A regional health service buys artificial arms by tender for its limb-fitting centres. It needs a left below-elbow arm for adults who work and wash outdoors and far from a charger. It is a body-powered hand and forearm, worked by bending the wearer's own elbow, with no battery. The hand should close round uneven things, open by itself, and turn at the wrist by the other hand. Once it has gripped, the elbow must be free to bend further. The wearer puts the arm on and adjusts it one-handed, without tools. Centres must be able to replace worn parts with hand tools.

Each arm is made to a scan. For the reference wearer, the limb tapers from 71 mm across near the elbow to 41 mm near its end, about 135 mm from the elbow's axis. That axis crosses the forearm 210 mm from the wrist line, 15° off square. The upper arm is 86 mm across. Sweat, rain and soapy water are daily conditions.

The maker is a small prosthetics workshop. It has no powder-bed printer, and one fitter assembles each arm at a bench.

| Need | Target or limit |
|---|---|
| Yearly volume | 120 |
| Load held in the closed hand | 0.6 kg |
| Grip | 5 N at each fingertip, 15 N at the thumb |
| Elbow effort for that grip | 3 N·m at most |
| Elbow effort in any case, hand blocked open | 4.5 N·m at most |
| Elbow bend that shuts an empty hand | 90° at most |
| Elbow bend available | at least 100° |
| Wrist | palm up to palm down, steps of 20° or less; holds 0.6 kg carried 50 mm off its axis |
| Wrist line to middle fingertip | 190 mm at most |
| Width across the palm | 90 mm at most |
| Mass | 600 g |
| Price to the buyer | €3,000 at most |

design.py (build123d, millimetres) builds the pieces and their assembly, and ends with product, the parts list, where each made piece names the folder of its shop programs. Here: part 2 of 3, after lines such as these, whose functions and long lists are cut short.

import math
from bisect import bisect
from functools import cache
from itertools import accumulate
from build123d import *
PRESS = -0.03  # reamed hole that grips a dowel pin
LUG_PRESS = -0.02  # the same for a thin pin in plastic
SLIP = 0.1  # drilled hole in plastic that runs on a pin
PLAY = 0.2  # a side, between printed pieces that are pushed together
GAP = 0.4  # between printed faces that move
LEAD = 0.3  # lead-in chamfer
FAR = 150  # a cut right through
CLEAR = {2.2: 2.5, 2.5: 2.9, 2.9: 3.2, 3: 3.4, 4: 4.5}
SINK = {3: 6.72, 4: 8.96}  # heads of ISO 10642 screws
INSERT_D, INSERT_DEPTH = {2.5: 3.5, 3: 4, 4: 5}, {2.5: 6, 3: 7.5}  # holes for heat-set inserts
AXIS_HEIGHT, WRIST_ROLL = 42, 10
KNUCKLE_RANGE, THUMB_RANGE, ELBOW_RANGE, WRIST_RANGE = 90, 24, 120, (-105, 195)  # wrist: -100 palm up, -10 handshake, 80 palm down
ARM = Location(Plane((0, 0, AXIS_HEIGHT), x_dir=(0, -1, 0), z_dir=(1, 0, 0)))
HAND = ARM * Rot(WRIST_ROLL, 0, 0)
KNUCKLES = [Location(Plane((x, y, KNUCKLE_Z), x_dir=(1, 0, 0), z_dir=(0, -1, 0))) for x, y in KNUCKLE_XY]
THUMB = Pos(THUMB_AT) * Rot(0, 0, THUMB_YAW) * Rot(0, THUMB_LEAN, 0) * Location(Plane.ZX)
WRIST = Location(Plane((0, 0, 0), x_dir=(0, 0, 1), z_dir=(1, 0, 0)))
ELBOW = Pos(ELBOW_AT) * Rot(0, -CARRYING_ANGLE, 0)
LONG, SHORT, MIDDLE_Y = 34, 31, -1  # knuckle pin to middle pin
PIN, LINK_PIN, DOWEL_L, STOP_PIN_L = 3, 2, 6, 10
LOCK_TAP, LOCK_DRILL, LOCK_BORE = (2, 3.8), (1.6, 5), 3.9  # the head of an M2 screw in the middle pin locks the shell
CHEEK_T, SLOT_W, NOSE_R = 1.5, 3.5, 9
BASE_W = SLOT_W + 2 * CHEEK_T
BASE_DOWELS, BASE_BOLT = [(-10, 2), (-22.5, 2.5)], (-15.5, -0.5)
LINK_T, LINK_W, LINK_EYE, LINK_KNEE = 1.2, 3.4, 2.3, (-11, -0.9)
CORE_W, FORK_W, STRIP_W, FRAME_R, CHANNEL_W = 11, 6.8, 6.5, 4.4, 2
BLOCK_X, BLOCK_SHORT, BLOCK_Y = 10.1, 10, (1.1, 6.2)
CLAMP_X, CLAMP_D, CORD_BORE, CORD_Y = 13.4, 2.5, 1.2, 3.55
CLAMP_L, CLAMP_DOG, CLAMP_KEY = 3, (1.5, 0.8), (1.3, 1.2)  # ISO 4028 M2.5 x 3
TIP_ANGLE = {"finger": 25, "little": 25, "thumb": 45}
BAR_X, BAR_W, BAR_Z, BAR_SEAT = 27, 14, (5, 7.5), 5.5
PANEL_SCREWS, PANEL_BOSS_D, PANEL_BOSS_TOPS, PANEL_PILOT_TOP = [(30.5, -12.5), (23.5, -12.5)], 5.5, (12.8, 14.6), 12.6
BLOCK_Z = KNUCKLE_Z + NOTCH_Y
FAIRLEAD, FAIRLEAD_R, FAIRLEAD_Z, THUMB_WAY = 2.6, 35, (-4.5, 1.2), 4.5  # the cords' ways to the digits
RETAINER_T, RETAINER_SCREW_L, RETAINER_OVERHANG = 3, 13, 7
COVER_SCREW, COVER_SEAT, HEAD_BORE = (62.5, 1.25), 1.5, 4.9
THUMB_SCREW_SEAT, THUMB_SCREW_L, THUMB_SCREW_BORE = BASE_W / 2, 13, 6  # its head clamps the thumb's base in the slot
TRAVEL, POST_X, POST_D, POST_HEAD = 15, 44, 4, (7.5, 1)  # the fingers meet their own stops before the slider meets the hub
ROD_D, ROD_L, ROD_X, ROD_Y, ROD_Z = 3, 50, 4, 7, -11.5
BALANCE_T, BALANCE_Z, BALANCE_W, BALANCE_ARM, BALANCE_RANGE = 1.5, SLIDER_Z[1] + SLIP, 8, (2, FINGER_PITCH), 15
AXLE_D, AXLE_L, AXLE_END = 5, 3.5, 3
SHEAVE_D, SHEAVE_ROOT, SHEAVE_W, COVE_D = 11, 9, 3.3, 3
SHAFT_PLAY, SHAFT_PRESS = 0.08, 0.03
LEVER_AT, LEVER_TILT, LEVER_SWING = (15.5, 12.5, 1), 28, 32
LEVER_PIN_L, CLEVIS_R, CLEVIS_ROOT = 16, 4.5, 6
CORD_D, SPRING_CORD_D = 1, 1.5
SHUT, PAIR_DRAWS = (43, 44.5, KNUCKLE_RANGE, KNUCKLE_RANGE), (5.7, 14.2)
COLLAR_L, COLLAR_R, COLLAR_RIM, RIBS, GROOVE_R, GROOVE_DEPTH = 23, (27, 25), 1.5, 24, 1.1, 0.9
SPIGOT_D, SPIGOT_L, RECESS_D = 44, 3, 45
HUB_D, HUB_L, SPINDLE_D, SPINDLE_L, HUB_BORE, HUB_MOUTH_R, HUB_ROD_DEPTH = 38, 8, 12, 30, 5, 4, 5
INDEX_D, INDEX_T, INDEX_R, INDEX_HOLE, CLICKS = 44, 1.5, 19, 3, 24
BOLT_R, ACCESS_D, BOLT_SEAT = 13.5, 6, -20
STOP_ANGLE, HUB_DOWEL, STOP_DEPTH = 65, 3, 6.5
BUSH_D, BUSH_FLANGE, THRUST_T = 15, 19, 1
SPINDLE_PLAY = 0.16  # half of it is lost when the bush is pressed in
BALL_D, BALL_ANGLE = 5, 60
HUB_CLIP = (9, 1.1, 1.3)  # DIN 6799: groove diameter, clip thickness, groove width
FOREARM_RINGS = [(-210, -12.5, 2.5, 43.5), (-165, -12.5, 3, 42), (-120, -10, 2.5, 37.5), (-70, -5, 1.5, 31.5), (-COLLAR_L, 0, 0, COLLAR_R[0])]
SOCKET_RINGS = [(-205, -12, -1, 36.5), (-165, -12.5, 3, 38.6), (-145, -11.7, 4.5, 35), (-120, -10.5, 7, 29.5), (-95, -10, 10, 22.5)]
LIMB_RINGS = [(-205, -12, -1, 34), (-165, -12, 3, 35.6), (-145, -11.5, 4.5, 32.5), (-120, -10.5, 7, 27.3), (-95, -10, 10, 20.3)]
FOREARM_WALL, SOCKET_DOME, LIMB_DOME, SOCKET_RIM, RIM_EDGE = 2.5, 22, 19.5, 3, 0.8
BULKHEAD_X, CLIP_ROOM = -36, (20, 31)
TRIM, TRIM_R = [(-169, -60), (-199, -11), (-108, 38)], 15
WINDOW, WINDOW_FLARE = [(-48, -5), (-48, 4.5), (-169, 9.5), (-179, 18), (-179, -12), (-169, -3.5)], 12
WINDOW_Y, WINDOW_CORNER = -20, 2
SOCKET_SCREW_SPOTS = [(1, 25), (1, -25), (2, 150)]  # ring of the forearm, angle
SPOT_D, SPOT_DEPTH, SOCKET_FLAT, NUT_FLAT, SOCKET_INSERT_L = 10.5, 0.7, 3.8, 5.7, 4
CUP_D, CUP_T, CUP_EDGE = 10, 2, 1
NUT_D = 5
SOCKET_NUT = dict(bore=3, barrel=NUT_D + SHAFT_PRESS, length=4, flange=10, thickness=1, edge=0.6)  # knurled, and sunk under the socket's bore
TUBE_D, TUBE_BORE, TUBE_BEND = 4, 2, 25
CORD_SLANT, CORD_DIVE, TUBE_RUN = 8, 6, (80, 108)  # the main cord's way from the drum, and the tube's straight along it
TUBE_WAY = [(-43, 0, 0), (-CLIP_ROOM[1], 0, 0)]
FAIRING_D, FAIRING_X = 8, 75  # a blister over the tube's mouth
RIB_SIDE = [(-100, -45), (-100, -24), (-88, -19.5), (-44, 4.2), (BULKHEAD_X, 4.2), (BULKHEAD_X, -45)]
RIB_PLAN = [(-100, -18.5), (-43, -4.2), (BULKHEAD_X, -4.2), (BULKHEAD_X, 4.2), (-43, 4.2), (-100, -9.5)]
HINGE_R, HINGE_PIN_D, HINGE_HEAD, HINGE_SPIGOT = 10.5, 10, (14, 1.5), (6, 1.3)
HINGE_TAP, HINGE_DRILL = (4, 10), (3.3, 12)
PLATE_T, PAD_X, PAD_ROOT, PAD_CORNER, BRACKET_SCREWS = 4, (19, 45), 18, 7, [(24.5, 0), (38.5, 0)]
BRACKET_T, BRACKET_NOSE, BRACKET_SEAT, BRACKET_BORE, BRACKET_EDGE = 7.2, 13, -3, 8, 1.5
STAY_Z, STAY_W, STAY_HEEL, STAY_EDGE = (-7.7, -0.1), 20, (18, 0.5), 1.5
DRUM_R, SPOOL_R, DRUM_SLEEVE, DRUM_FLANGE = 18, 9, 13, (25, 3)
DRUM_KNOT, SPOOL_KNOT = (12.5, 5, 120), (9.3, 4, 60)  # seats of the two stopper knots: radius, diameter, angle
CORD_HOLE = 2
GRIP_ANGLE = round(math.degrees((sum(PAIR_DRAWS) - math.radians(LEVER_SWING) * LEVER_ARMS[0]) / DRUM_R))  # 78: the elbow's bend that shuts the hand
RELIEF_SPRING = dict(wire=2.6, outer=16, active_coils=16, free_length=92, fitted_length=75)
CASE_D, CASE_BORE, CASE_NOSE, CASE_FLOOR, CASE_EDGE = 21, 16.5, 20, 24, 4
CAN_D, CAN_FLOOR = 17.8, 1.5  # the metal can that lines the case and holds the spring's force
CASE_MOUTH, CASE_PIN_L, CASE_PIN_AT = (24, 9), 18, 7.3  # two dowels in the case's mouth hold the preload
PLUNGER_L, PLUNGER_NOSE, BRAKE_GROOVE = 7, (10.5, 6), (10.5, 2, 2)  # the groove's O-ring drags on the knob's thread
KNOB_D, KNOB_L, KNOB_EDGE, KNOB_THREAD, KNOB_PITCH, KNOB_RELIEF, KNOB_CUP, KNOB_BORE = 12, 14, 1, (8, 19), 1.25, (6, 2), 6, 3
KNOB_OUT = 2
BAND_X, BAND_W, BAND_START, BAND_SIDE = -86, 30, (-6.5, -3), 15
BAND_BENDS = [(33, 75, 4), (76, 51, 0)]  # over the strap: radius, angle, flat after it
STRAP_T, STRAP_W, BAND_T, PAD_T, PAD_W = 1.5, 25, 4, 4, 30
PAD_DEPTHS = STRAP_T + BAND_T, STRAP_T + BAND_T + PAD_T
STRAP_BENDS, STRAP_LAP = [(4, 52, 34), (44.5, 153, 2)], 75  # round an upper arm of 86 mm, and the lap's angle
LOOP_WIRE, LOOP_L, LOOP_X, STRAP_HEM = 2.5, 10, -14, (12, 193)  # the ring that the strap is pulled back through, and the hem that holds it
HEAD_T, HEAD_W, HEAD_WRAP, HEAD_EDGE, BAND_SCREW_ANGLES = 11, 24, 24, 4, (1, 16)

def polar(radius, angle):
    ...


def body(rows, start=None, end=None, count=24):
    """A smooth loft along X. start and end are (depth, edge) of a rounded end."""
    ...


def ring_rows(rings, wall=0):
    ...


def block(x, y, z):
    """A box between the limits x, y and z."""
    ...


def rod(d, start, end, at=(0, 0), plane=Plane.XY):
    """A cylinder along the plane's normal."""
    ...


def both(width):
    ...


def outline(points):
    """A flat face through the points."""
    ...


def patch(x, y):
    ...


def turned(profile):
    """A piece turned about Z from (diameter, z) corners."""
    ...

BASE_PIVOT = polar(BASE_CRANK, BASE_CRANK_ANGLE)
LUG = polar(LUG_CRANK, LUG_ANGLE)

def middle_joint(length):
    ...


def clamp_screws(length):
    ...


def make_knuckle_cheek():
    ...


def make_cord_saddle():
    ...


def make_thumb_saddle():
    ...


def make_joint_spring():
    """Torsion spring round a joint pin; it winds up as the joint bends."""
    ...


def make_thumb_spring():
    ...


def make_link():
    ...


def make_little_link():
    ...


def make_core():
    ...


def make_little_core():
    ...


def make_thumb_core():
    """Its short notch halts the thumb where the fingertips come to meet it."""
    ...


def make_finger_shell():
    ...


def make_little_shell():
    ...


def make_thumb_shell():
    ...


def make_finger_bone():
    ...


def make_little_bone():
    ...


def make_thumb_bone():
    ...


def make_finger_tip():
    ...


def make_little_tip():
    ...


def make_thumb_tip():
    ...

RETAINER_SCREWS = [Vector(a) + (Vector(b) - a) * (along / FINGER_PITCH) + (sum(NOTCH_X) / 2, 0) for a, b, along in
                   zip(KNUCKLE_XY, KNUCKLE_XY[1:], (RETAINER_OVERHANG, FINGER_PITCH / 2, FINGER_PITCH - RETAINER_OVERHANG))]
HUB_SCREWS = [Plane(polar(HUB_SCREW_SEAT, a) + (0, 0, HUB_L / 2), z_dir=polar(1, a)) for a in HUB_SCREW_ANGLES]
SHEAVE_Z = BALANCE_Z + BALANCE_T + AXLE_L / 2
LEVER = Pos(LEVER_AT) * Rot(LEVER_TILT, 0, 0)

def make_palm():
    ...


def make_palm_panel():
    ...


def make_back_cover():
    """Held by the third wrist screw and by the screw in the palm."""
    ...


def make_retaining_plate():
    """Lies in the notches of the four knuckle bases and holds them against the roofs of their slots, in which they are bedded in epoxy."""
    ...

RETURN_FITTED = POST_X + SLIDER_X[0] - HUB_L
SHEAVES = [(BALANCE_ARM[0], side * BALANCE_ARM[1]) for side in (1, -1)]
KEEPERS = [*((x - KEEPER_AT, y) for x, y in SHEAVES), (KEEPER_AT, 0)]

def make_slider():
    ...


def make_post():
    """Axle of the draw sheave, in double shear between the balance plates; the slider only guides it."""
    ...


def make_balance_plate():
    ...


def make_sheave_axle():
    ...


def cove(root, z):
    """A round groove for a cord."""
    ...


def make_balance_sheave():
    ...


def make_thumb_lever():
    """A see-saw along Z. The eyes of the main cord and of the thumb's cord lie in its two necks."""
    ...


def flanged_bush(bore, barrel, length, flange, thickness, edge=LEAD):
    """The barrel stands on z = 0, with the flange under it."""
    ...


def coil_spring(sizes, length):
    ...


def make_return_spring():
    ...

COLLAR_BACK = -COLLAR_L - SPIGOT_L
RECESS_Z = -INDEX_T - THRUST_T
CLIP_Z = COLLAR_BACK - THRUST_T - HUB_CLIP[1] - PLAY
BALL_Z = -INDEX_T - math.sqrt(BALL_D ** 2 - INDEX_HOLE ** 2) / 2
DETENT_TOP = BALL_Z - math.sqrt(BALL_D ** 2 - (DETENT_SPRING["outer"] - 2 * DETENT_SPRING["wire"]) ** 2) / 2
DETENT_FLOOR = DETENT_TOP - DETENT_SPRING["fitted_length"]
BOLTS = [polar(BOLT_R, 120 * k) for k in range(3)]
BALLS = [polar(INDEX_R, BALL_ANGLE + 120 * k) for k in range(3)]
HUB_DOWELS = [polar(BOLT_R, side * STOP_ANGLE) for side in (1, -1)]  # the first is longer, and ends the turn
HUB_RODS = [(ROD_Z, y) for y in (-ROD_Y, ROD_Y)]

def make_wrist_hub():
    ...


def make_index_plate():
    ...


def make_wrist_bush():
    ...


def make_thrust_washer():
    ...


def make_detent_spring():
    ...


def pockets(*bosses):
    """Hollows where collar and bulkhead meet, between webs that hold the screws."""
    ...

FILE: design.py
def make_collar():
    rear, front = COLLAR_R
    lift = GROOVE_R - GROOVE_DEPTH
    groove = Vector(rear + lift, 0, COLLAR_RIM - COLLAR_L), Vector(front + lift, 0, -GAP)
    slack = math.degrees(PLAY / BOLT_R)
    with BuildPart() as collar:
        add(turned([(BUSH_D, COLLAR_BACK), (SPIGOT_D - 1, COLLAR_BACK), (SPIGOT_D, COLLAR_BACK + 0.5), (SPIGOT_D, -COLLAR_L), (2 * rear, -COLLAR_L),
                    (2 * rear, COLLAR_RIM - COLLAR_L), (2 * front, -GAP), (RECESS_D, -GAP), (RECESS_D, RECESS_Z), (BUSH_D, RECESS_Z)]))
        with PolarLocations(0, RIBS, start_angle=180 / RIBS):
            add(rod(2 * GROOVE_R, 0, COLLAR_L, plane=Plane(groove[0], z_dir=groove[1] - groove[0])), mode=Mode.SUBTRACT)
        with BuildSketch():  # the stop pin's groove
            with BuildLine(mode=Mode.PRIVATE):
                way = CenterArc((0, 0), BOLT_R, STOP_ANGLE + WRIST_RANGE[0] + slack, WRIST_RANGE[1] - WRIST_RANGE[0] - 2 * slack)
            SlotArc(way, HUB_DOWEL + 2 * PLAY)
        extrude(amount=-STOP_DEPTH, mode=Mode.SUBTRACT)
        with BuildSketch(Plane.XY.offset(-STOP_DEPTH - FOREARM_WALL)):
            add(pockets(*BALLS))
        extrude(amount=-COLLAR_L, mode=Mode.SUBTRACT)
        with Locations(*BOLTS):
            CounterBoreHole(CLEAR[3] / 2, ACCESS_D / 2, -BOLT_SEAT)
        for at in BALLS:
            add(rod(BALL_D + PLAY, DETENT_FLOOR, 0, at), mode=Mode.SUBTRACT)
    return collar.part


# ================================================================ forearm and socket
COLLAR_PLACE = Rot(WRIST_ROLL, 0, 0) * WRIST
SOCKET_SCREWS = [Pos(FOREARM_RINGS[k][:3]) * Rot(90 + angle, 0, 0) * Pos(0, 0, FOREARM_RINGS[k][3]) for k, angle in SOCKET_SCREW_SPOTS]
CORD_Z = STAY_Z[0] - SLIP - SHEAVE_W / 2
# X along the main cord, from where it leaves the drum.
CORD_RUN = ELBOW * Rot(0, 0, CORD_SLANT) * Pos(0, -DRUM_R, CORD_Z) * Rot(0, -CORD_DIVE, 0)
TUBE_POINTS = [(CORD_RUN * Pos(x, 0)).position for x in TUBE_RUN] + [Vector(p) for p in TUBE_WAY]


def elbow_trim(back):
    """What is cut away at the elbow: most in the crook, where the upper arm folds in."""
    with BuildSketch() as trim:
        add(outline([*((x - back, y) for x, y in TRIM), (-2 * FAR, TRIM[-1][1]), (-2 * FAR, TRIM[0][1])]))
        fillet(trim.vertices().sort_by_distance(TRIM[1])[0], TRIM_R)
    return trim.sketch


def rim_edges(piece, back):
    """The edges that the trim leaves."""
    line = elbow_trim(back).face().outer_wire()
    return [edge for edge in piece.edges() if all(line.distance_to(tuple(edge @ t)[:2]) < 0.01 for t in (0.2, 0.8))]


@cache
def tube_line():
    with BuildLine() as way:
        FilletPolyline(*TUBE_POINTS, radius=TUBE_BEND)
    return way.wire()


def along_tube(outside, bore=0):
    way = tube_line()
    with BuildPart() as tube:
        with BuildSketch(Plane(way @ 0, z_dir=way % 0)):
            Circle(outside / 2)
            if bore:
                Circle(bore / 2, mode=Mode.SUBTRACT)
        sweep(path=way)
    return tube.part


def make_guide_tube():
    return along_tube(TUBE_D, TUBE_BORE)


def hinge_plan(end=PAD_X[1] - PLAY):
    """The outline that hinge plate, bracket and their pad on the forearm share."""
    with BuildSketch() as plan:
        add(patch((0, end), both(2 * HINGE_R)))
        fillet(plan.vertices().group_by(Axis.X)[-1], PAD_CORNER)
        Circle(HINGE_R)
    return plan.sketch


def make_forearm_shell():
    with BuildPart() as rib:
        extrude(outline(RIB_PLAN), amount=FAR, both=True)
        extrude(Plane.XZ * outline(RIB_SIDE), amount=FAR, both=True, mode=Mode.INTERSECT)
    with BuildPart() as room:
        add(body(ring_rows(FOREARM_RINGS, FOREARM_WALL), count=12))
        split(bisect_by=Plane.YZ.offset(BULKHEAD_X), keep=Keep.BOTTOM)
        add(rib.part, mode=Mode.SUBTRACT)
    with BuildPart() as pad:
        with BuildSketch(Plane(ELBOW).offset(PLATE_T)):
            add(hinge_plan(PAD_X[1]))
            add(patch((-FAR, PAD_X[0]), both(FAR)), mode=Mode.SUBTRACT)
        extrude(amount=PAD_ROOT - PLATE_T)
        add(room.part, mode=Mode.SUBTRACT)
        extrude(elbow_trim(-SOCKET_RIM), amount=FAR, both=True, mode=Mode.SUBTRACT)
    with BuildPart() as fairing:
        add(rod(FAIRING_D, FAIRING_X, TUBE_RUN[1], plane=Plane.YZ))
        fillet(fairing.edges().sort_by(Axis.X)[0], TUBE_BORE)
    with BuildPart() as arm:
        add(body(ring_rows(FOREARM_RINGS), count=12))
        extrude(elbow_trim(0), amount=FAR, both=True, mode=Mode.SUBTRACT)
        add(room.part, mode=Mode.SUBTRACT)
        fillet(rim_edges(arm, 0), RIM_EDGE)
        add(pad.part)
        add(CORD_RUN * fairing.part)
        with BuildSketch(Plane.XZ.offset(-WINDOW_Y)) as window:
            add(outline(WINDOW))
            fillet(window.vertices().group_by(Axis.X)[1], WINDOW_FLARE)
            fillet(window.vertices().group_by(Axis.X)[-1], WINDOW_CORNER)
        extrude(amount=FAR, mode=Mode.SUBTRACT)
        with Locations(COLLAR_PLACE):
            add(rod(SPIGOT_D + 2 * PLAY, COLLAR_BACK, 0), mode=Mode.SUBTRACT)
            add(rod(CLIP_ROOM[0], -CLIP_ROOM[1], 0), mode=Mode.SUBTRACT)
            for at in BOLTS:
                add(rod(INSERT_D[3], COLLAR_BACK - INSERT_DEPTH[3], 0, at), mode=Mode.SUBTRACT)
        with BuildSketch(Plane(COLLAR_PLACE).offset(BULKHEAD_X + FOREARM_WALL)):
            add(pockets())
        extrude(amount=-COLLAR_L - BULKHEAD_X - FOREARM_WALL, mode=Mode.SUBTRACT)
        add(along_tube(TUBE_D + 2 * PLAY), mode=Mode.SUBTRACT)
        add(CORD_RUN * rod(FAIRLEAD, 0, TUBE_RUN[0] + 1, plane=Plane.YZ), mode=Mode.SUBTRACT)  # leaves a shoulder for the tube
        with Locations(ELBOW):
            for at in BRACKET_SCREWS:
                add(rod(INSERT_D[4], 0, PAD_ROOT, at), mode=Mode.SUBTRACT)
        with Locations(*SOCKET_SCREWS):
            add(rod(SPOT_D, -SOCKET_FLAT, -FOREARM_WALL / 2))
            add(rod(SPOT_D, -SPOT_DEPTH, CUP_T), mode=Mode.SUBTRACT)
            add(rod(NUT_D + 2 * PLAY, -NUT_FLAT, 0), mode=Mode.SUBTRACT)
    return arm.part


def make_socket():
    with BuildPart() as socket:
        add(body(ring_rows(SOCKET_RINGS), end=(SOCKET_DOME, SOCKET_RINGS[-1][3])))
        extrude(elbow_trim(SOCKET_RIM), amount=FAR, both=True, mode=Mode.SUBTRACT)
        add(SOCKET_SCREWS[2] * rod(2 * INSERT_D[3], -SOCKET_FLAT - 2 * SOCKET_INSERT_L, -SOCKET_FLAT))
        add(body(ring_rows(LIMB_RINGS), end=(LIMB_DOME, LIMB_RINGS[-1][3])), mode=Mode.SUBTRACT)
        fillet(rim_edges(socket, SOCKET_RIM), RIM_EDGE)
        add(SOCKET_SCREWS[2] * rod(INSERT_D[3], -SOCKET_FLAT - SOCKET_INSERT_L - 1, 0), mode=Mode.SUBTRACT)
        with Locations(*SOCKET_SCREWS[:2]):
            add(block(both(3 * SPOT_D), both(SPOT_D + 1), (-SOCKET_FLAT, 0)), mode=Mode.SUBTRACT)
            add(rod(NUT_D, -NUT_FLAT, 0), mode=Mode.SUBTRACT)
            add(rod(SPOT_D, -2 * NUT_FLAT, -NUT_FLAT), mode=Mode.SUBTRACT)
    return socket.part


def make_cup_washer():
    return turned([(CLEAR[3], 0), (CUP_D, 0), (CUP_D, CUP_T - CUP_EDGE), (CUP_D - 2 * CUP_EDGE, CUP_T), (SINK[3], CUP_T), (CLEAR[3], CUP_T - (SINK[3] - CLEAR[3]) / 2)])


def make_socket_nut():
    return flanged_bush(**SOCKET_NUT)


# ================================================================ elbow hinge and cuff
# Cuff: X runs toward the back of the upper arm, Y across to the far side of the arm, Z along the arm.
CUFF = Location(Plane((BAND_X, *BAND_START), x_dir=(0, -1, 0), z_dir=(-1, 0, 0)))
BAND_SCREWS = [Pos(BAND_SIDE, BAND_BENDS[0][0]) * Rot(0, 0, angle) * Pos(0, -BAND_BENDS[0][0]) * Rot(-90, 0, 0) for angle in BAND_SCREW_ANGLES]
SPOOL_Z = CORD_Z - SHEAVE_W
DRUM_BACK = SPOOL_Z - COVE_D / 2 - DRUM_FLANGE[1]
DRUM_RIM = 2 * DRUM_R + SHEAVE_D - SHEAVE_ROOT - CORD_D
DRUM = [(DRUM_SLEEVE - SPINDLE_PLAY - 2 * LEAD, STAY_Z[1]), (DRUM_SLEEVE - SPINDLE_PLAY, STAY_Z[1] - LEAD), (DRUM_SLEEVE - SPINDLE_PLAY, STAY_Z[0] - SLIP),
        (DRUM_RIM, STAY_Z[0] - SLIP), (DRUM_RIM, SPOOL_Z + COVE_D / 2), (DRUM_FLANGE[0], SPOOL_Z + COVE_D / 2), (DRUM_FLANGE[0], DRUM_BACK)]
HINGE_PIN = [(HINGE_SPIGOT[0] - SHAFT_PLAY - 2 * LEAD, HINGE_SPIGOT[1]), (HINGE_SPIGOT[0] - SHAFT_PLAY, HINGE_SPIGOT[1] - LEAD), (HINGE_SPIGOT[0] - SHAFT_PLAY, 0),
             (HINGE_PIN_D - SHAFT_PLAY, 0), (HINGE_PIN_D - SHAFT_PLAY, DRUM_BACK - SLIP), (HINGE_HEAD[0], DRUM_BACK - SLIP)]
HINGE_PIN_END = DRUM_BACK - SLIP - HINGE_HEAD[1]
# Spring case: Z up the arm, from the hinge.
CASE = Pos(0, -SPOOL_R, SPOOL_Z) * Rot(0, -90, 0)
SPRING_SEAT = CASE_FLOOR + CAN_FLOOR
PLUNGER_Z = SPRING_SEAT + RELIEF_SPRING["fitted_length"]
CASE_PIN_Z = PLUNGER_Z + PLUNGER_L + LINK_PIN / 2
CASE_END = CASE_PIN_Z + CASE_MOUTH[1] / 2
CASE_PINS = [CASE * Pos(0, side * CASE_PIN_AT, CASE_PIN_Z) * Rot(0, -90, 0) for side in (1, -1)]
PLUNGER = [(PLUNGER_NOSE[0] - 2 * LEAD, -PLUNGER_NOSE[1]), (PLUNGER_NOSE[0], LEAD - PLUNGER_NOSE[1]), (PLUNGER_NOSE[0], 0),
           (CASE_BORE - 3 * LEAD, 0), (CASE_BORE - LEAD, LEAD), (CASE_BORE - LEAD, PLUNGER_L)]


def course(flat, bends, depth, start=Location()):
    """Edges of a strip's face that lies depth inside the course: a flat, then (radius, angle, flat) in turn, negative for a bend outward. Also where it ends."""
    edges, here = [], start
    for radius, angle, length in [(0, 0, flat), *bends]:
        stations = [here * Pos(0, radius) * Rot(0, 0, angle * k / 2) * Pos(0, -radius) for k in range(3)]
        if angle:
            edges.append(Edge.make_three_point_arc(*((s * Pos(0, depth)).position for s in stations)))
        here = stations[2] * Pos(length, 0)
        if length:
            edges.append(Edge.make_line(*((s * Pos(0, depth)).position for s in (stations[2], here))))
    return edges, here


def strip(flat, bends, depths, start=Location()):
    """End view of a bent strip between two depths."""
    outer, inner = (course(flat, bends, depth, start)[0] for depth in depths)
    return Face(Wire([*outer, *inner, Edge.make_line(outer[0] @ 0, inner[0] @ 0), Edge.make_line(outer[-1] @ 1, inner[-1] @ 1)]))


def strap_course():
    """From the hem round the ring, over the band, round the front of the arm, through the ring and back onto itself."""
    (radius, _, flat), eye = STRAP_BENDS[1], STRAP_T
    hem = (eye + STRAP_T, STRAP_HEM[1], BAND_SIDE - LOOP_X)
    reach = Vector(radius + eye, flat)
    slope = math.degrees(math.acos((radius + SLIP - eye) / reach.length))
    back = (-eye, math.degrees(math.atan2(reach.Y, reach.X)) - slope - 180, polar(reach.length, slope).Y)
    bends = [hem, BAND_BENDS[0], (*BAND_BENDS[1][:2], STRAP_T), *STRAP_BENDS, back, (-radius - SLIP, -STRAP_LAP, 0)]
    return STRAP_HEM[0], bends, Pos(BAND_SIDE, 0) * course(STRAP_HEM[0], [hem], 0)[1].inverse()


def loop_place():
    """Between the strap's two eyes."""
    flat, bends, start = strap_course()
    first, second = Vector(LOOP_X, 2 * STRAP_T), (course(flat, bends[:-2], 0, start)[1] * Pos(0, -STRAP_T)).position
    return Location(Plane((first + second) / 2, x_dir=second - first, z_dir=(0, 0, 1))) * Rot(90, 0, 0)


def make_strap():
    flat, bends, start = strap_course()
    with BuildPart() as strap:
        extrude(strip(flat, bends, (0, STRAP_T), start), amount=STRAP_W / 2, both=True)
        with Locations(*BAND_SCREWS):
            add(rod(CLEAR[3], -1, BAND_T), mode=Mode.SUBTRACT)
    return strap.part


BAND_CHORD = Location(Plane((0, 0, 0), x_dir=course(BAND_SIDE, BAND_BENDS, 0)[1].position, z_dir=(0, 0, 1)))


def make_cuff_band():
    """X along its chord."""
    start = BAND_CHORD.inverse()
    with BuildPart() as band:
        extrude(strip(BAND_SIDE, BAND_BENDS, (STRAP_T, STRAP_T + BAND_T), start), amount=BAND_W / 2, both=True)
        for end in (start, course(BAND_SIDE, BAND_BENDS, 0, start)[1]):
            fillet(band.edges().filter_by(Axis.Z).sort_by_distance(end.position)[:2], STAY_EDGE)
        chamfer(band.faces().filter_by(Axis.Z).edges(), 2 * LEAD)
        with Locations(*(start * place * Pos(0, 0, STRAP_T + BAND_T - PLAY) for place in BAND_SCREWS)):
            add(turned([(0, 1), (SINK[3], 1), (SINK[3], 0), (CLEAR[3], (CLEAR[3] - SINK[3]) / 2), (CLEAR[3], -BAND_T), (0, -BAND_T)]), mode=Mode.SUBTRACT)
    return band.part


def make_cuff_pad():
    with BuildPart() as pad:
        extrude(strip(BAND_SIDE, BAND_BENDS, PAD_DEPTHS), amount=PAD_W / 2, both=True)
    return pad.part


def make_cuff_stay():
    """Turns on the drum's sleeve. Its case houses the relief spring, and its head carries the band."""
    band_edge, wide = BAND_X + (BAND_W + LOOP_WIRE) / 2 + GAP, -DRUM_RIM / 2
    with BuildPart() as head:
        extrude(strip(BAND_SIDE + STAY_W / 2 - BAND_START[0], [(BAND_BENDS[0][0], HEAD_WRAP, 0)], (-HEAD_T, 0), Pos(BAND_START[0] - STAY_W / 2, 0)),
                amount=HEAD_W / 2, both=True)
        outside = [e for e in head.edges() if e.distance_to(Wire(course(BAND_SIDE + HEAD_W, BAND_BENDS, 0, Pos(-HEAD_W, 0))[0]).moved(Pos(0, 0, e.center().Z))) > 1]
        fillet(outside, HEAD_EDGE)
    with BuildPart() as case:
        add(rod(CASE_D, CASE_NOSE, CASE_END))
        fillet(case.edges().sort_by(Axis.Z)[0], CASE_EDGE)
        add(rod(CASE_MOUTH[0], CASE_END - CASE_MOUTH[1], CASE_END))
        chamfer(case.edges().filter_by(GeomType.CIRCLE).group_by(SortBy.RADIUS)[-1], 1)
    with BuildPart() as stay:
        with BuildSketch(Plane.XY.offset(STAY_Z[0])):  # wide behind the drum; the heel stops the elbow straight
            add(outline([(0, -STAY_W / 2), (-DRUM_SLEEVE, wide), (-CASE_FLOOR - CASE_EDGE, wide), (band_edge, -SPOOL_R), (BAND_X, -SPOOL_R),
                         (BAND_X, STAY_W / 2 - SLIP), (0, STAY_W / 2)]))
            add(patch((0, STAY_HEEL[0]), (-STAY_W / 2, -STAY_HEEL[1])))
            Circle(STAY_W / 2)
        extrude(amount=STAY_Z[1] - STAY_Z[0])
        chamfer(stay.faces().filter_by(Axis.Z).edges(), 2 * LEAD)
        add(CASE * case.part)
        add(block((2 * BAND_X - band_edge, band_edge), both(FAR), (BAND_START[1], FAR)), mode=Mode.SUBTRACT)
        add(CUFF * head.part)
        Hole(DRUM_SLEEVE / 2)
        with Locations(CASE):
            add(rod(CAN_D + SLIP, CASE_FLOOR, CASE_END), mode=Mode.SUBTRACT)
            add(rod(2 * CORD_HOLE, 0, CASE_FLOOR), mode=Mode.SUBTRACT)
        with Locations(*CASE_PINS):
            add(rod(LINK_PIN + LUG_PRESS, *both(CASE_MOUTH[0])), mode=Mode.SUBTRACT)
        with Locations(*(CUFF * place for place in BAND_SCREWS)):
            add(rod(INSERT_D[3], -INSERT_DEPTH[3], 1), mode=Mode.SUBTRACT)
    return stay.part


def make_spring_can():
    """Holds the relief spring between its floor and the case pins, so that the print round it is free of the preload."""
    length = CASE_END - CASE_FLOOR
    with BuildPart() as can:
        add(turned([(2 * CORD_HOLE, 0), (CAN_D, 0), (CAN_D, length), (CASE_BORE, length), (CASE_BORE, CAN_FLOOR), (2 * CORD_HOLE, CAN_FLOOR)]))
        for y in (-CASE_PIN_AT, CASE_PIN_AT):
            add(rod(LINK_PIN + PRESS, *both(CAN_D), (y, CASE_PIN_Z - CASE_FLOOR), Plane.YZ), mode=Mode.SUBTRACT)
    return can.part


def make_relief_spring():
    return coil_spring(RELIEF_SPRING, RELIEF_SPRING["fitted_length"])


def make_plunger():
    d, width, lip = BRAKE_GROOVE
    with BuildPart() as plunger:
        add(turned([(KNOB_THREAD[0], -PLUNGER_NOSE[1]), *PLUNGER, (KNOB_THREAD[0], PLUNGER_L)]))
        add(rod(d, PLUNGER_L - lip - width, PLUNGER_L - lip), mode=Mode.SUBTRACT)
    return plunger.part


def make_tensioner_knob():
    """A hollow, knurled thumb screw with the spring cord's knot in its cup. A turn outward takes up 2.5 mm of the main cord."""
    d, length = KNOB_THREAD
    return turned([(KNOB_BORE, -length), (d - 2 * KNOB_EDGE, -length), (d, KNOB_EDGE - length), (d, -KNOB_RELIEF[1]), (KNOB_RELIEF[0], -KNOB_RELIEF[1]),
                   (KNOB_RELIEF[0], 0), (KNOB_D - 2 * KNOB_EDGE, 0), (KNOB_D, KNOB_EDGE), (KNOB_D, KNOB_L - KNOB_EDGE), (KNOB_D - 2 * KNOB_EDGE, KNOB_L),
                   (KNOB_CUP, KNOB_L), (CORD_HOLE, KNOB_L - (KNOB_CUP - CORD_HOLE) / 2), (CORD_HOLE, LEAD), (KNOB_BORE, 0)])


def make_hinge_plate():
    with BuildPart() as plate:
        with BuildSketch():
            add(hinge_plan())
            with Locations(*BRACKET_SCREWS):
                Circle(CLEAR[4] / 2, mode=Mode.SUBTRACT)
        extrude(amount=PLATE_T)
        with Locations((0, 0, PLATE_T)):
            CounterSinkHole(HINGE_SPIGOT[0] / 2, SINK[4] / 2, counter_sink_angle=90)
    return plate.part


def make_hinge_bracket():
    """Its step stops the elbow straight, and its slanted face stops it fully bent."""
    with BuildPart() as bracket:
        extrude(hinge_plan(), amount=-BRACKET_T)
        fillet(bracket.faces().sort_by(Axis.Z)[0].edges(), BRACKET_EDGE)
        with BuildSketch():
            Circle(BRACKET_NOSE)
            add(patch((-FAR, STAY_HEEL[0] + GAP), (-FAR, SLIP - STAY_HEEL[1])))
            add(patch(both(FAR), (-STAY_W / 2 - SLIP, FAR)), rotation=180 - ELBOW_RANGE)
        extrude(amount=-BRACKET_T, mode=Mode.SUBTRACT)
        for at in BRACKET_SCREWS:
            add(rod(CLEAR[4], BRACKET_SEAT, 0, at), mode=Mode.SUBTRACT)
            add(rod(BRACKET_BORE, -BRACKET_T, BRACKET_SEAT, at), mode=Mode.SUBTRACT)
    return bracket.part


def make_elbow_drum():
    with BuildPart() as drum:
        add(turned([(HINGE_PIN_D, STAY_Z[1]), *DRUM, (HINGE_PIN_D, DRUM_BACK)]))
        add(cove(2 * DRUM_R - CORD_D, CORD_Z), mode=Mode.SUBTRACT)
        with BuildSketch(Plane.XZ):
            SlotCenterPoint((DRUM_FLANGE[0], SPOOL_Z), (SPOOL_R + (COVE_D - SPRING_CORD_D) / 2, SPOOL_Z), COVE_D)
        revolve(axis=Axis.Z, mode=Mode.SUBTRACT)
        radius, d, angle = DRUM_KNOT
        add(rod(d, 0, DRUM_BACK, polar(radius, angle)), mode=Mode.SUBTRACT)
        add(rod(CORD_BORE, radius, FAR, plane=Plane((0, 0, CORD_Z), z_dir=polar(1, angle))), mode=Mode.SUBTRACT)
        radius, d, angle = SPOOL_KNOT
        with Locations(Pos(polar(radius, angle)) * Pos(0, 0, DRUM_BACK) * Rot(180, 0, 0)):
            CounterSinkHole(CORD_HOLE / 2, d / 2, SPOOL_Z - DRUM_BACK, counter_sink_angle=90)
    return drum.part


def make_hinge_pin():
    with BuildPart() as pin:
        add(turned([(0, HINGE_SPIGOT[1]), *HINGE_PIN, (HINGE_HEAD[0], HINGE_PIN_END + 2 * LEAD), (HINGE_HEAD[0] - 4 * LEAD, HINGE_PIN_END), (0, HINGE_PIN_END)]))
        for d, depth in (HINGE_TAP, HINGE_DRILL):
            add(rod(d, HINGE_SPIGOT[1] - depth, HINGE_SPIGOT[1]), mode=Mode.SUBTRACT)
    return pin.part


# ================================================================ pins and standard parts
def dowel(d, length):
    edge = d / 10
    return turned([(0, 0), (d - 2 * edge, 0), (d, edge), (d, length - edge), (d - 2 * edge, length), (0, length)])


def make_knuckle_pin():
    return dowel(PIN, CORE_W)


def make_middle_pin():
    with BuildPart() as pin:
        add(turned([(0, 0), (PIN, 0), (PIN, CORE_W - LEAD), (PIN - 2 * LEAD, CORE_W), (0, CORE_W)]))
        for d, depth in (LOCK_TAP, LOCK_DRILL):
            add(rod(d, 0, depth), mode=Mode.SUBTRACT)
    return pin.part


def screw(d, length, head, key, depth):
    """head: (diameter, z) corners from the shank up. key: the hexagon socket across flats."""
    top = head[-1][1]
    with BuildPart() as piece:
        add(turned([(0, -length), (0.76 * d, -length), (d, 0.12 * d - length), *head, (0, top)]))
        with BuildSketch(Plane.XY.offset(top)):
            RegularPolygon(key / 2, 6, major_radius=False)
        extrude(amount=-depth, mode=Mode.SUBTRACT)
    return piece.part


def cap_screw(d, length):
    head, key = {2: (3.8, 1.5), 2.5: (4.5, 2), 3: (5.5, 2.5), 4: (7, 3)}[d]  # ISO 4762
    return screw(d, length, [(d, 0), (head, 0), (head, d)], key, 0.55 * d)


def countersunk_screw(d, length):
    key, depth = {3: (2, 1.3), 4: (2.5, 1.8)}[d]  # ISO 10642
    return screw(d, length, [(d, (d - SINK[d]) / 2), (SINK[d], 0)], key, depth)


def dog_point_screw():
    with BuildPart() as piece:
        add(screw(CLAMP_D, CLAMP_L - CLAMP_DOG[1], [(CLAMP_D, 0)], *CLAMP_KEY))
        add(rod(CLAMP_DOG[0], -CLAMP_L, CLAMP_DOG[1] - CLAMP_L))
    return piece.part


def strap_ring():
    with BuildPart() as ring:
        with BuildSketch(mode=Mode.PRIVATE) as line:
            RectangleRounded(LOOP_L + LOOP_WIRE, STRAP_W + 2 * LOOP_WIRE, LOOP_WIRE)
        with BuildSketch(Plane.XZ):
            with Locations(((LOOP_L + LOOP_WIRE) / 2, 0)):
                Circle(LOOP_WIRE / 2)
        sweep(path=line.wire())
    return ring.part


def o_ring(bore, cord):
    with BuildPart() as ring:
        Torus((bore + cord) / 2, cord / 2)
    return ring.part


def tapping_screw(d, length):
    head, high = {2.2: (4.2, 1.8), 2.9: (5.5, 2.4)}[d]
    with BuildPart() as piece:
        add(turned([(0, -length), (0.2 * d, -length), (d, 0.8 * d - length), (d, 0), (head, 0), (head, 0.6 * high), (0.65 * head, high), (0, high)]))
        with BuildSketch(Plane.XY.offset(high)):
            Rectangle(d, d / 4)
            Rectangle(d / 4, d)
        extrude(amount=-high / 2, mode=Mode.SUBTRACT)
    return piece.part


def insert(d, length):
    return turned([(d, 0), (INSERT_D[d], 0), (INSERT_D[d], -length), (d, -length)])


def e_clip(groove, outside, thickness):
    with BuildPart() as clip:  # DIN 6799
        with BuildSketch():
            Circle(outside / 2)
            Circle(groove / 2, mode=Mode.SUBTRACT)
            add(outline([(0, -0.42 * groove), (outside / 2, -0.55 * groove), (outside / 2, 0.55 * groove), (0, 0.42 * groove)]), mode=Mode.SUBTRACT)
        extrude(amount=thickness)
    return clip.part


def ball():
    with BuildPart() as piece:
        Sphere(BALL_D / 2)
    return piece.part


if __name__ == "__main__":
    flip = Rot(180, 0, 0)
    names = ["index", "middle", "ring", "little", "thumb"]
    lengths = [LONG, LONG, LONG, SHORT, LONG]
    digits = [HAND * place for place in (*KNUCKLES, THUMB)]
    middles = [place * Pos(middle_joint(length)) for place, length in zip(digits, lengths)]
    wrist, elbow, post = HAND * WRIST, ARM * ELBOW, HAND * Pos(POST_X, 0)
    cuff, case, lever = elbow * CUFF, elbow * CASE, HAND * LEVER * Rot(0, 0, -LEVER_SWING / 2)
    plunger = case * Pos(0, 0, PLUNGER_Z)
    knob = plunger * Pos(0, 0, PLUNGER_L + KNOB_OUT)
    socket_screws = [ARM * place for place in SOCKET_SCREWS]
    upper_plate = BALANCE_Z + BALANCE_T + AXLE_L
    pin_ends = [place * Pos(0, 0, -CORE_W / 2) for place in (*middles[:4], middles[4] * flip)]

    cheek, finger_saddle, spring, thumb_spring = make_knuckle_cheek(), make_cord_saddle(), make_joint_spring(), make_thumb_spring()
    long_link, long_core, knuckle_pin = make_link(), make_core(), make_knuckle_pin()
    finger_shell, finger_bone, finger_tip = make_finger_shell(), make_finger_bone(), make_finger_tip()
    short_dowel, clamp_screw = dowel(LINK_PIN, DOWEL_L), dog_point_screw()

    assembly = Compound(children=[
        ARM * make_forearm_shell(),  # Forearm shell-1
        ARM * make_socket(),  # Socket-1
        ARM * make_guide_tube(),  # Guide tube-1
        *[place * Pos(0, 0, -SPOT_DEPTH) * make_cup_washer() for place in socket_screws],  # Cup washer
        *[place * Pos(0, 0, CUP_T - SPOT_DEPTH) * countersunk_screw(3, 8) for place in socket_screws],  # Socket screw
        *[place * Pos(0, 0, -NUT_FLAT) * make_socket_nut() for place in socket_screws[:2]],  # Socket nut
        socket_screws[2] * Pos(0, 0, -SOCKET_FLAT) * insert(3, SOCKET_INSERT_L),  # Socket insert-1
        elbow * make_hinge_plate(),  # Hinge plate-1
        elbow * make_hinge_bracket(),  # Hinge bracket-1
        *[elbow * Pos(*at, PLATE_T) * flip * insert(4, 6) for at in BRACKET_SCREWS],  # Bracket insert
        *[elbow * Pos(*at, BRACKET_SEAT) * flip * cap_screw(4, 12) for at in BRACKET_SCREWS],  # Bracket screw
        elbow * make_hinge_pin(),  # Hinge pin-1
        elbow * Pos(0, 0, PLATE_T) * countersunk_screw(4, 10),  # Hinge screw-1
        elbow * make_elbow_drum(),  # Elbow drum-1
        elbow * make_cuff_stay(),  # Cuff stay-1
        cuff * BAND_CHORD * make_cuff_band(),  # Cuff band-1
        cuff * make_cuff_pad(),  # Cuff pad-1
        cuff * make_strap(),  # Strap-1
        cuff * loop_place() * strap_ring(),  # Strap ring-1
        *[cuff * place * insert(3, 6) for place in BAND_SCREWS],  # Band insert
        *[cuff * place * Pos(0, 0, STRAP_T + BAND_T - PLAY) * countersunk_screw(3, 10) for place in BAND_SCREWS],  # Band screw
        knob * make_tensioner_knob(),  # Tensioner knob-1
        case * Pos(0, 0, CASE_FLOOR) * make_spring_can(),  # Spring can-1
        case * Pos(0, 0, SPRING_SEAT) * make_relief_spring(),  # Relief spring-1
        plunger * make_plunger(),  # Plunger-1
        plunger * Pos(0, 0, PLUNGER_L - BRAKE_GROOVE[2] - BRAKE_GROOVE[1] / 2) * o_ring(KNOB_THREAD[0], 1.5),  # Knob brake-1
        *[elbow * place * Pos(0, 0, -CASE_PIN_L / 2) * dowel(LINK_PIN, CASE_PIN_L) for place in CASE_PINS],  # Case pin
        wrist * make_collar(),  # Collar-1
        *[wrist * Pos(at) * Pos(0, 0, COLLAR_BACK) * insert(3, 6) for at in BOLTS],  # Collar insert
        *[wrist * Pos(at) * Pos(0, 0, BOLT_SEAT) * cap_screw(3, 12) for at in BOLTS],  # Collar screw
        wrist * Pos(0, 0, RECESS_Z) * flip * make_wrist_bush(),  # Wrist bush-1
        *[wrist * Pos(at) * Pos(0, 0, DETENT_FLOOR) * make_detent_spring() for at in BALLS],  # Detent spring
        *[wrist * Pos(at) * Pos(0, 0, BALL_Z) * ball() for at in BALLS],  # Detent ball
        wrist * make_wrist_hub(),  # Wrist hub-1
        wrist * Pos(0, 0, -INDEX_T) * make_index_plate(),  # Index plate-1
        wrist * Pos(HUB_DOWELS[0]) * Pos(0, 0, GAP - STOP_DEPTH) * dowel(HUB_DOWEL, 14),  # Wrist stop pin-1
        wrist * Pos(HUB_DOWELS[1]) * Pos(0, 0, -INDEX_T - LEAD) * dowel(HUB_DOWEL, 8),  # Index dowel-1
        wrist * Pos(0, 0, COLLAR_BACK - THRUST_T) * make_thrust_washer(),  # Thrust washer-1
        wrist * Pos(0, 0, CLIP_Z) * e_clip(HUB_CLIP[0], 18.5, HUB_CLIP[1]),  # Wrist clip-1
        *[wrist * seat.location * cap_screw(2.5, 8) for seat in HUB_SCREWS],  # Wrist screw
        HAND * make_palm(),  # Palm-1
        HAND * make_palm_panel(),  # Palm panel-1
        *[HAND * Pos(*at, BAR_SEAT) * flip * tapping_screw(2.2, 6.5) for at in PANEL_SCREWS],  # Panel screw
        HAND * make_back_cover(),  # Back cover-1
        HAND * Pos(*COVER_SCREW, BLOCK_Z) * insert(2.5, 4),  # Cover insert-1
        HAND * Pos(*COVER_SCREW, COVER_SEAT) * cap_screw(2.5, 16),  # Cover screw-1
        HAND * Pos(0, 0, BLOCK_Z - RETAINER_T) * make_retaining_plate(),  # Retaining plate-1
        *[HAND * Pos(at) * Pos(0, 0, BLOCK_Z - RETAINER_T) * flip * tapping_screw(2.9, RETAINER_SCREW_L) for at in RETAINER_SCREWS],  # Plate screw
        digits[4] * Pos(*BASE_BOLT, THUMB_SCREW_SEAT) * tapping_screw(2.9, THUMB_SCREW_L),  # Thumb screw-1
        *[wrist * Pos(*at, ROD_X) * dowel(ROD_D, ROD_L) for at in HUB_RODS],  # Guide rod
        *[wrist * Pos(*at, HUB_L) * make_return_spring() for at in HUB_RODS],  # Return spring
        post * make_slider(),  # Slider-1

        post * make_post(),  # Post-1
        *[post * Pos(0, 0, z) * make_balance_plate() for z in (BALANCE_Z, upper_plate)],  # Balance plate
        *[post * Pos(*at, SHEAVE_Z) * make_sheave_axle() for at in SHEAVES],  # Sheave axle
        *[post * Pos(*at, SHEAVE_Z) * make_balance_sheave() for at in (*SHEAVES, (0, 0))],  # Balance sheave
        *[post * Pos(*at, SHEAVE_Z - DOWEL_L / 2) * short_dowel for at in KEEPERS],  # Keeper pin
        lever * Rot(-90, 0, 0) * make_thumb_lever(),  # Thumb lever-1
        lever * Pos(0, 0, -LEVER_PIN_L / 2) * dowel(PIN, LEVER_PIN_L),  # Lever pin-1
        *[place * Pos(0, 0, z) * cheek for place in digits for z in (-BASE_W / 2, SLOT_W / 2)],  # Knuckle cheek
        *[place * finger_saddle for place in digits[:4]],  # Cord saddle
        digits[4] * make_thumb_saddle(),  # Thumb saddle-1
        *[place * Pos(*at, -DOWEL_L / 2) * short_dowel for place in digits for at in BASE_DOWELS],  # Base dowel
        *[place * spring for pair in zip(digits[:4], middles) for place in pair],  # Joint spring
        *[place * thumb_spring for place in (digits[4], middles[4])],  # Thumb spring
        *[digits[k] * Pos(0, 0, -LINK_T / 2) * long_link for k in (0, 1, 2, 4)],  # Link
        digits[3] * Pos(0, 0, -LINK_T / 2) * make_little_link(),  # Little link-1
        *[place * long_core for place in digits[:3]],  # Core
        digits[3] * make_little_core(),  # Little core-1
        digits[4] * make_thumb_core(),  # Thumb core-1
        *[place * finger_shell for place in digits[:3]],  # Finger shell
        digits[3] * make_little_shell(),  # Little shell-1
        digits[4] * make_thumb_shell(),  # Thumb shell-1
        *[place * finger_bone for place in middles[:3]],  # Finger bone
        middles[3] * make_little_bone(),  # Little bone-1
        middles[4] * make_thumb_bone(),  # Thumb bone-1
        *[place * Rot(0, 0, TIP_ANGLE["finger"]) * finger_tip for place in middles[:3]],  # Finger tip
        middles[3] * Rot(0, 0, TIP_ANGLE["little"]) * make_little_tip(),  # Little tip-1
        middles[4] * Rot(0, 0, TIP_ANGLE["thumb"]) * make_thumb_tip(),  # Thumb tip-1
        *[place * Pos(0, 0, -CORE_W / 2) * knuckle_pin for place in digits],  # Knuckle pin
        *[place * make_middle_pin() for place in pin_ends],  # Middle pin
        *[place * flip * cap_screw(2, 3) for place in pin_ends],  # Shell screw
        *[place * Pos(BASE_PIVOT) * Pos(0, 0, -STOP_PIN_L / 2) * dowel(LINK_PIN, STOP_PIN_L) for place in digits],  # Anchor pin
        *[place * Pos(LUG) * Pos(0, 0, -DOWEL_L / 2) * short_dowel for place in middles],  # Lug pin
        *[place * Pos(x, BLOCK_Y[1]) * Rot(-90, 0, 0) * clamp_screw for place, length in zip(digits, lengths) for x in clamp_screws(length)],  # Cord clamp screw
    ])

    def at(place, x=0, y=0, z=0):
        return list((place * Pos(x, y, z)).position)

    def way(place, x, y, z):
        return list((place * Pos(x, y, z)).position - place.position)

    def copies(piece, count, first=1):
        return [f"{piece}-{n}" for n in range(first, first + count)]

    def put(what, place, move=None):
        """A step of the order; the move leads from the piece's place outward."""
        step = {"put": [what] if isinstance(what, str) else what}
        if move:
            step.update({"from": way(place, *Vector(move).normalized()), "travel": round(Vector(move).length)})
        return step

    def hinge(name, on, moves, place, **more):
        return {"name": name, "type": "hinge", "on": on, "moves": moves, "at": at(place), "axis": way(place, 0, 0, 1), **more}

    def station(body_name, place, point, heading):
        return [body_name, at(place, *point), way(place, *Vector(heading).normalized())]

    def backward(stations):
        return [[body_name, point, [-v for v in heading]] for body_name, point, heading in stations[::-1]]

    SKIN, SOFT, PURPLE, GREY, BLACK = "#d6a17f paint", "#dba686 rubber", "#8c3372 paint", "#b9b9b4 plastic", "black plastic"
    STAINLESS, ALUMINIUM, ACETAL, BRASS = "stainless steel 304", "aluminium 6061-T6", "acetal (POM)", "brass C360"
    made = {
        ("ABS", SKIN): ["Palm", "Palm panel", "Back cover", "Collar", "Finger shell", "Little shell", "Thumb shell"],
        ("ABS", PURPLE): ["Forearm shell", "Hinge bracket", "Cuff stay", "Cuff band"],
        ("PETG", GREY): ["Finger bone", "Little bone", "Thumb bone"],
        ("PETG", BLACK): ["Cord saddle", "Thumb saddle"],
        ("PETG", "#cfcdc6 plastic"): ["Socket"],
        ("silicone", SOFT): ["Finger tip", "Little tip", "Thumb tip"],
        (ALUMINIUM, "anodised aluminium"): ["Core", "Little core", "Thumb core", "Knuckle cheek", "Wrist hub", "Retaining plate", "Thumb lever", "Hinge plate", "Spring can"],
        (ALUMINIUM, PURPLE): ["Tensioner knob"],
        (STAINLESS, "stainless steel"): ["Balance plate", "Index plate", "Return spring", "Detent spring"],
        ("stainless steel 303", "stainless steel"): ["Knuckle pin", "Middle pin", "Hinge pin", "Cup washer", "Socket nut"],
        ("stainless spring steel 301", "stainless steel"): ["Link", "Little link", "Joint spring", "Thumb spring"],
        ("spring steel", "zinc steel"): ["Relief spring"],
        (ACETAL, "white plastic"): ["Slider", "Balance sheave", "Wrist bush", "Thrust washer"],
        (ACETAL, BLACK): ["Elbow drum", "Plunger"],
        (BRASS, "brass"): ["Post", "Sheave axle"],
        ("foam", "black foam"): ["Cuff pad"],
        ("fabric", "black fabric"): ["Strap"],
    }
    bought = {
        "Socket screw": "ISO10642 M3x8", "Band screw": "ISO10642 M3x10", "Bracket screw": "ISO4762 M4x12", "Hinge screw": "ISO10642 M4x10",
        "Collar screw": "ISO4762 M3x12", "Wrist screw": "ISO4762 M2.5x8", "Cover screw": "ISO4762 M2.5x16", "Shell screw": "ISO4762 M2x3",
        "Panel screw": "TAPPING 2.2x6.5", "Plate screw": "TAPPING 2.9x13", "Thumb screw": "TAPPING 2.9x13",
        "Bracket insert": "INSERT M4x6", "Socket insert": "INSERT M3x4", "Band insert": "INSERT M3x6", "Collar insert": "INSERT M3x6",
        "Cover insert": "INSERT M2.5x4", "Wrist clip": "DIN6799 9", "Detent ball": "BALL 5", "Knob brake": "ORING 8x1.5",
        "Wrist stop pin": "ISO2338 3x14", "Index dowel": "ISO2338 3x8", "Guide rod": "ISO2338 3x50", "Lever pin": "ISO2338 3x16",
        "Base dowel": "ISO2338 2x6", "Lug pin": "ISO2338 2x6", "Keeper pin": "ISO2338 2x6", "Anchor pin": "ISO2338 2x10", "Case pin": "ISO2338 2x18",
    }
    pieces = {name: {"folder": name.lower().replace(" ", "_"), "material": material, "finish": finish}
              for (material, finish), group in made.items() for name in group}
    pieces |= {name: {"bought": part} for name, part in bought.items()}
    pieces["Guide tube"] = {"bought": "PTFE tube 4 x 2", "material": "PTFE", "finish": "white plastic", "grams": 2, "flexible": True}
    pieces["Strap ring"] = {"bought": "welded rectangular webbing ring 25 x 10 x 2.5", "material": "stainless steel", "finish": "stainless steel", "grams": 3}
    pieces["Cord clamp screw"] = {"bought": "ISO 4028 dog-point set screw M2.5 x 3", "material": "stainless steel", "finish": "blackened steel", "grams": 0.1,
                                  "threads": [{"male": True, "d": CLAMP_D, "pitch": 0.45, "from": [0, 0, 0], "to": [0, 0, CLAMP_DOG[1] - CLAMP_L]}]}
    for name, male, d, pitch, ends in (("Hinge pin", False, HINGE_TAP[0], 0.7, (HINGE_SPIGOT[1], HINGE_SPIGOT[1] - HINGE_TAP[1])),
                                       ("Plunger", False, KNOB_THREAD[0], KNOB_PITCH, (PLUNGER_L, -PLUNGER_NOSE[1])),
                                       ("Tensioner knob", True, KNOB_THREAD[0], KNOB_PITCH, (-KNOB_RELIEF[1], -KNOB_THREAD[1]))):
        pieces[name]["threads"] = [{"male": male, "d": d, "pitch": pitch, "from": [0, 0, ends[0]], "to": [0, 0, ends[1]]}]
    for name, part in bought.items():  # stainless against sweat and rain; the metric screws have a nylon locking patch
        if not part.startswith(("INSERT", "ORING")):
            pieces[name]["finish"] = "stainless steel"
    for name in ("Joint spring", "Thumb spring"):
        pieces[name]["flexible"] = True

    bodies = {
        "forearm": ["Forearm shell-1"],
        "drum": ["Elbow drum-1"],
        "cuff": ["Cuff stay-1", "Cuff band-1", "Cuff pad-1", "Strap-1", "Strap ring-1", *copies("Band insert", 2), *copies("Band screw", 2),
                 "Spring can-1", "Relief spring-1", *copies("Case pin", 2)],
        "plunger": ["Plunger-1", "Knob brake-1"],
        "knob": ["Tensioner knob-1"],
        "detents": copies("Detent ball", 3),
        "palm": ["Palm-1", "Palm panel-1", *copies("Panel screw", 2), "Back cover-1", "Cover insert-1", "Cover screw-1", "Retaining plate-1",
                 *copies("Plate screw", 3), "Thumb screw-1", "Wrist hub-1", "Index plate-1", "Wrist stop pin-1", "Index dowel-1", "Thrust washer-1",
                 "Wrist clip-1", *copies("Wrist screw", 3), *copies("Guide rod", 2), *copies("Return spring", 2), "Lever pin-1"],
        "slider": ["Slider-1", "Post-1"],
        "balance bar": [*copies("Balance plate", 2), *copies("Sheave axle", 2), *copies("Keeper pin", 3)],
        "index sheave": ["Balance sheave-1"],
        "ring sheave": ["Balance sheave-2"],
        "draw sheave": ["Balance sheave-3"],
        "thumb lever": ["Thumb lever-1"],
    }
    joins = [  # the inserts are melted in, not pressed; the waxed finger bases are only bedded in their epoxy; the strap's hem is sewn, and its tail closes by hook and loop
        *[[copy, holder, "press"] for holder, held in {
            "Forearm shell-1": [*copies("Bracket insert", 2), *copies("Collar insert", 3)], "Socket-1": [*copies("Socket nut", 2), "Socket insert-1"],
            "Cuff stay-1": [*copies("Band insert", 2), *copies("Case pin", 2)], "Spring can-1": copies("Case pin", 2), "Collar-1": ["Wrist bush-1"], "Back cover-1": ["Cover insert-1"],
            "Wrist hub-1": ["Wrist stop pin-1", "Index dowel-1"], "Palm-1": [*copies("Guide rod", 2), "Lever pin-1"], "Slider-1": ["Post-1"],
            **{plate: [*copies("Sheave axle", 2), *copies("Keeper pin", 3)] for plate in copies("Balance plate", 2)}}.items() for copy in held],
        ["Cuff pad-1", "Cuff band-1", "glue"], *[[copy, "Palm-1", "glue"] for copy in copies("Knuckle cheek", 8)],
        ["Wrist clip-1", "Wrist hub-1", "snap"],
    ]
    relief, shut_draw = SPOOL_R * math.radians(ELBOW_RANGE), sum(PAIR_DRAWS) / 2
    # The elbow bends 0 to 120 degrees between the bracket's stops, as the sum of two hinges on one pin: the cuff takes the drum along
    # until the hand has shut, on itself or on a thing, and then goes on alone against the relief spring.
    joints = [
        hinge("elbow", "forearm", "drum", elbow * Pos(0, 0, DRUM_BACK / 2) * flip, range=[0, GRIP_ANGLE], lifted=True, holds_by="hand"),  # by the wearer's arm
        hinge("elbow overtravel", "drum", "cuff", elbow * Pos(0, 0, sum(STAY_Z) / 2) * flip, range=[0, ELBOW_RANGE], lifted=True, holds_by="hand"),
        {"name": "relief", "type": "slide", "on": "cuff", "moves": "plunger", "at": at(plunger, z=PLUNGER_L / 2), "axis": way(case, 0, 0, -1), "range": [0, relief]},
        {"name": "tensioner", "type": "screw", "on": "plunger", "moves": "knob", "at": at(plunger), "axis": way(case, 0, 0, 1), "pitch": KNOB_PITCH,
         "range": [360 * (out - KNOB_OUT) / KNOB_PITCH for out in (0, KNOB_THREAD[1])], "comes_out": True, "holds_by": ["Knob brake-1", "Tensioner knob-1"]},
        hinge("wrist", "forearm", "palm", wrist * Pos(0, 0, -COLLAR_L / 2), range=list(WRIST_RANGE), lifted=True, holds_by=["Detent ball-1", "Index plate-1"]),
        {"name": "wrist click", "type": "slide", "on": "forearm", "moves": "detents", "at": at(wrist * Pos(BALLS[0]), z=BALL_Z),
         "axis": way(wrist, 0, 0, -1), "range": [0, round(BALL_D / 2 + BALL_Z + INDEX_T, 2)]},
        {"name": "draw", "type": "slide", "on": "palm", "moves": "slider", "at": at(post, z=ROD_Z), "axis": way(HAND, -1, 0, 0), "range": [0, TRAVEL]},
        hinge("balance", "slider", "balance bar", post * Pos(0, 0, SHEAVE_Z), range=[-BALANCE_RANGE, BALANCE_RANGE], holds_by="load"),  # ended by its cords
        *[hinge(f"{name} sheave", "balance bar", f"{name} sheave", post * Pos(*place, SHEAVE_Z)) for name, place in zip(("index", "ring"), SHEAVES)],
        hinge("draw sheave", "slider", "draw sheave", post * Pos(0, 0, SHEAVE_Z)),
        hinge("thumb lever", "palm", "thumb lever", lever, range=[0, LEVER_SWING]),
    ]
    stops = [
        *[{"joint": joint, "at": end, "between": ["Cuff stay-1", "Hinge bracket-1"]} for joint, end in (("elbow", 0), ("elbow overtravel", ELBOW_RANGE))],
        {"joint": "relief", "at": 0, "between": ["Plunger-1", "Case pin-1"]},
        *[{"joint": "wrist", "at": end, "between": ["Wrist stop pin-1", "Collar-1"]} for end in WRIST_RANGE],
        {"joint": "draw", "at": 0, "between": ["Slider-1", "Palm-1"]},
        {"joint": "draw", "at": TRAVEL, "between": ["Slider-1", "Wrist hub-1"]},
    ]
    loops = []
    # The ratios are those of an empty hand, as means: the thumb, whose springs yield first, leads, and the balance tilts 13 degrees at the last
    couples = [{"follows": follower, "drive": drive, "ratio": ratio, "cable": True} for follower, drive, ratio in (
        ("relief", "elbow overtravel", relief / ELBOW_RANGE), ("draw", "elbow", shut_draw / GRIP_ANGLE), ("thumb lever", "elbow", LEVER_SWING / GRIP_ANGLE))]
    springs = [
        *[{"copy": f"Return spring-{n}", "from": ["palm", at(wrist, *place, HUB_L)], "to": ["slider", at(wrist, *place, HUB_L + RETURN_FITTED)]}
          for n, place in enumerate(HUB_RODS, 1)],
        *[{"copy": f"Detent spring-{n}", "from": ["forearm", at(wrist * Pos(place), z=DETENT_FLOOR)], "to": ["detents", at(wrist * Pos(place), z=DETENT_TOP)]}
          for n, place in enumerate(BALLS, 1)],
        {"copy": "Relief spring-1", "from": ["cuff", at(case, z=SPRING_SEAT)], "to": ["plunger", at(plunger)]},
    ]

    order, tendons = [], []
    kits = [*[(f"Cord saddle-{n}", copies("Joint spring", 2, 2 * n - 1), f"Link-{n}", f"Core-{n}", f"Finger shell-{n}", f"Finger bone-{n}", f"Finger tip-{n}") for n in (1, 2, 3)],
            ("Cord saddle-4", copies("Joint spring", 2, 7), "Little link-1", "Little core-1", "Little shell-1", "Little bone-1", "Little tip-1"),
            ("Thumb saddle-1", copies("Thumb spring", 2), "Link-4", "Thumb core-1", "Thumb shell-1", "Thumb bone-1", "Thumb tip-1")]
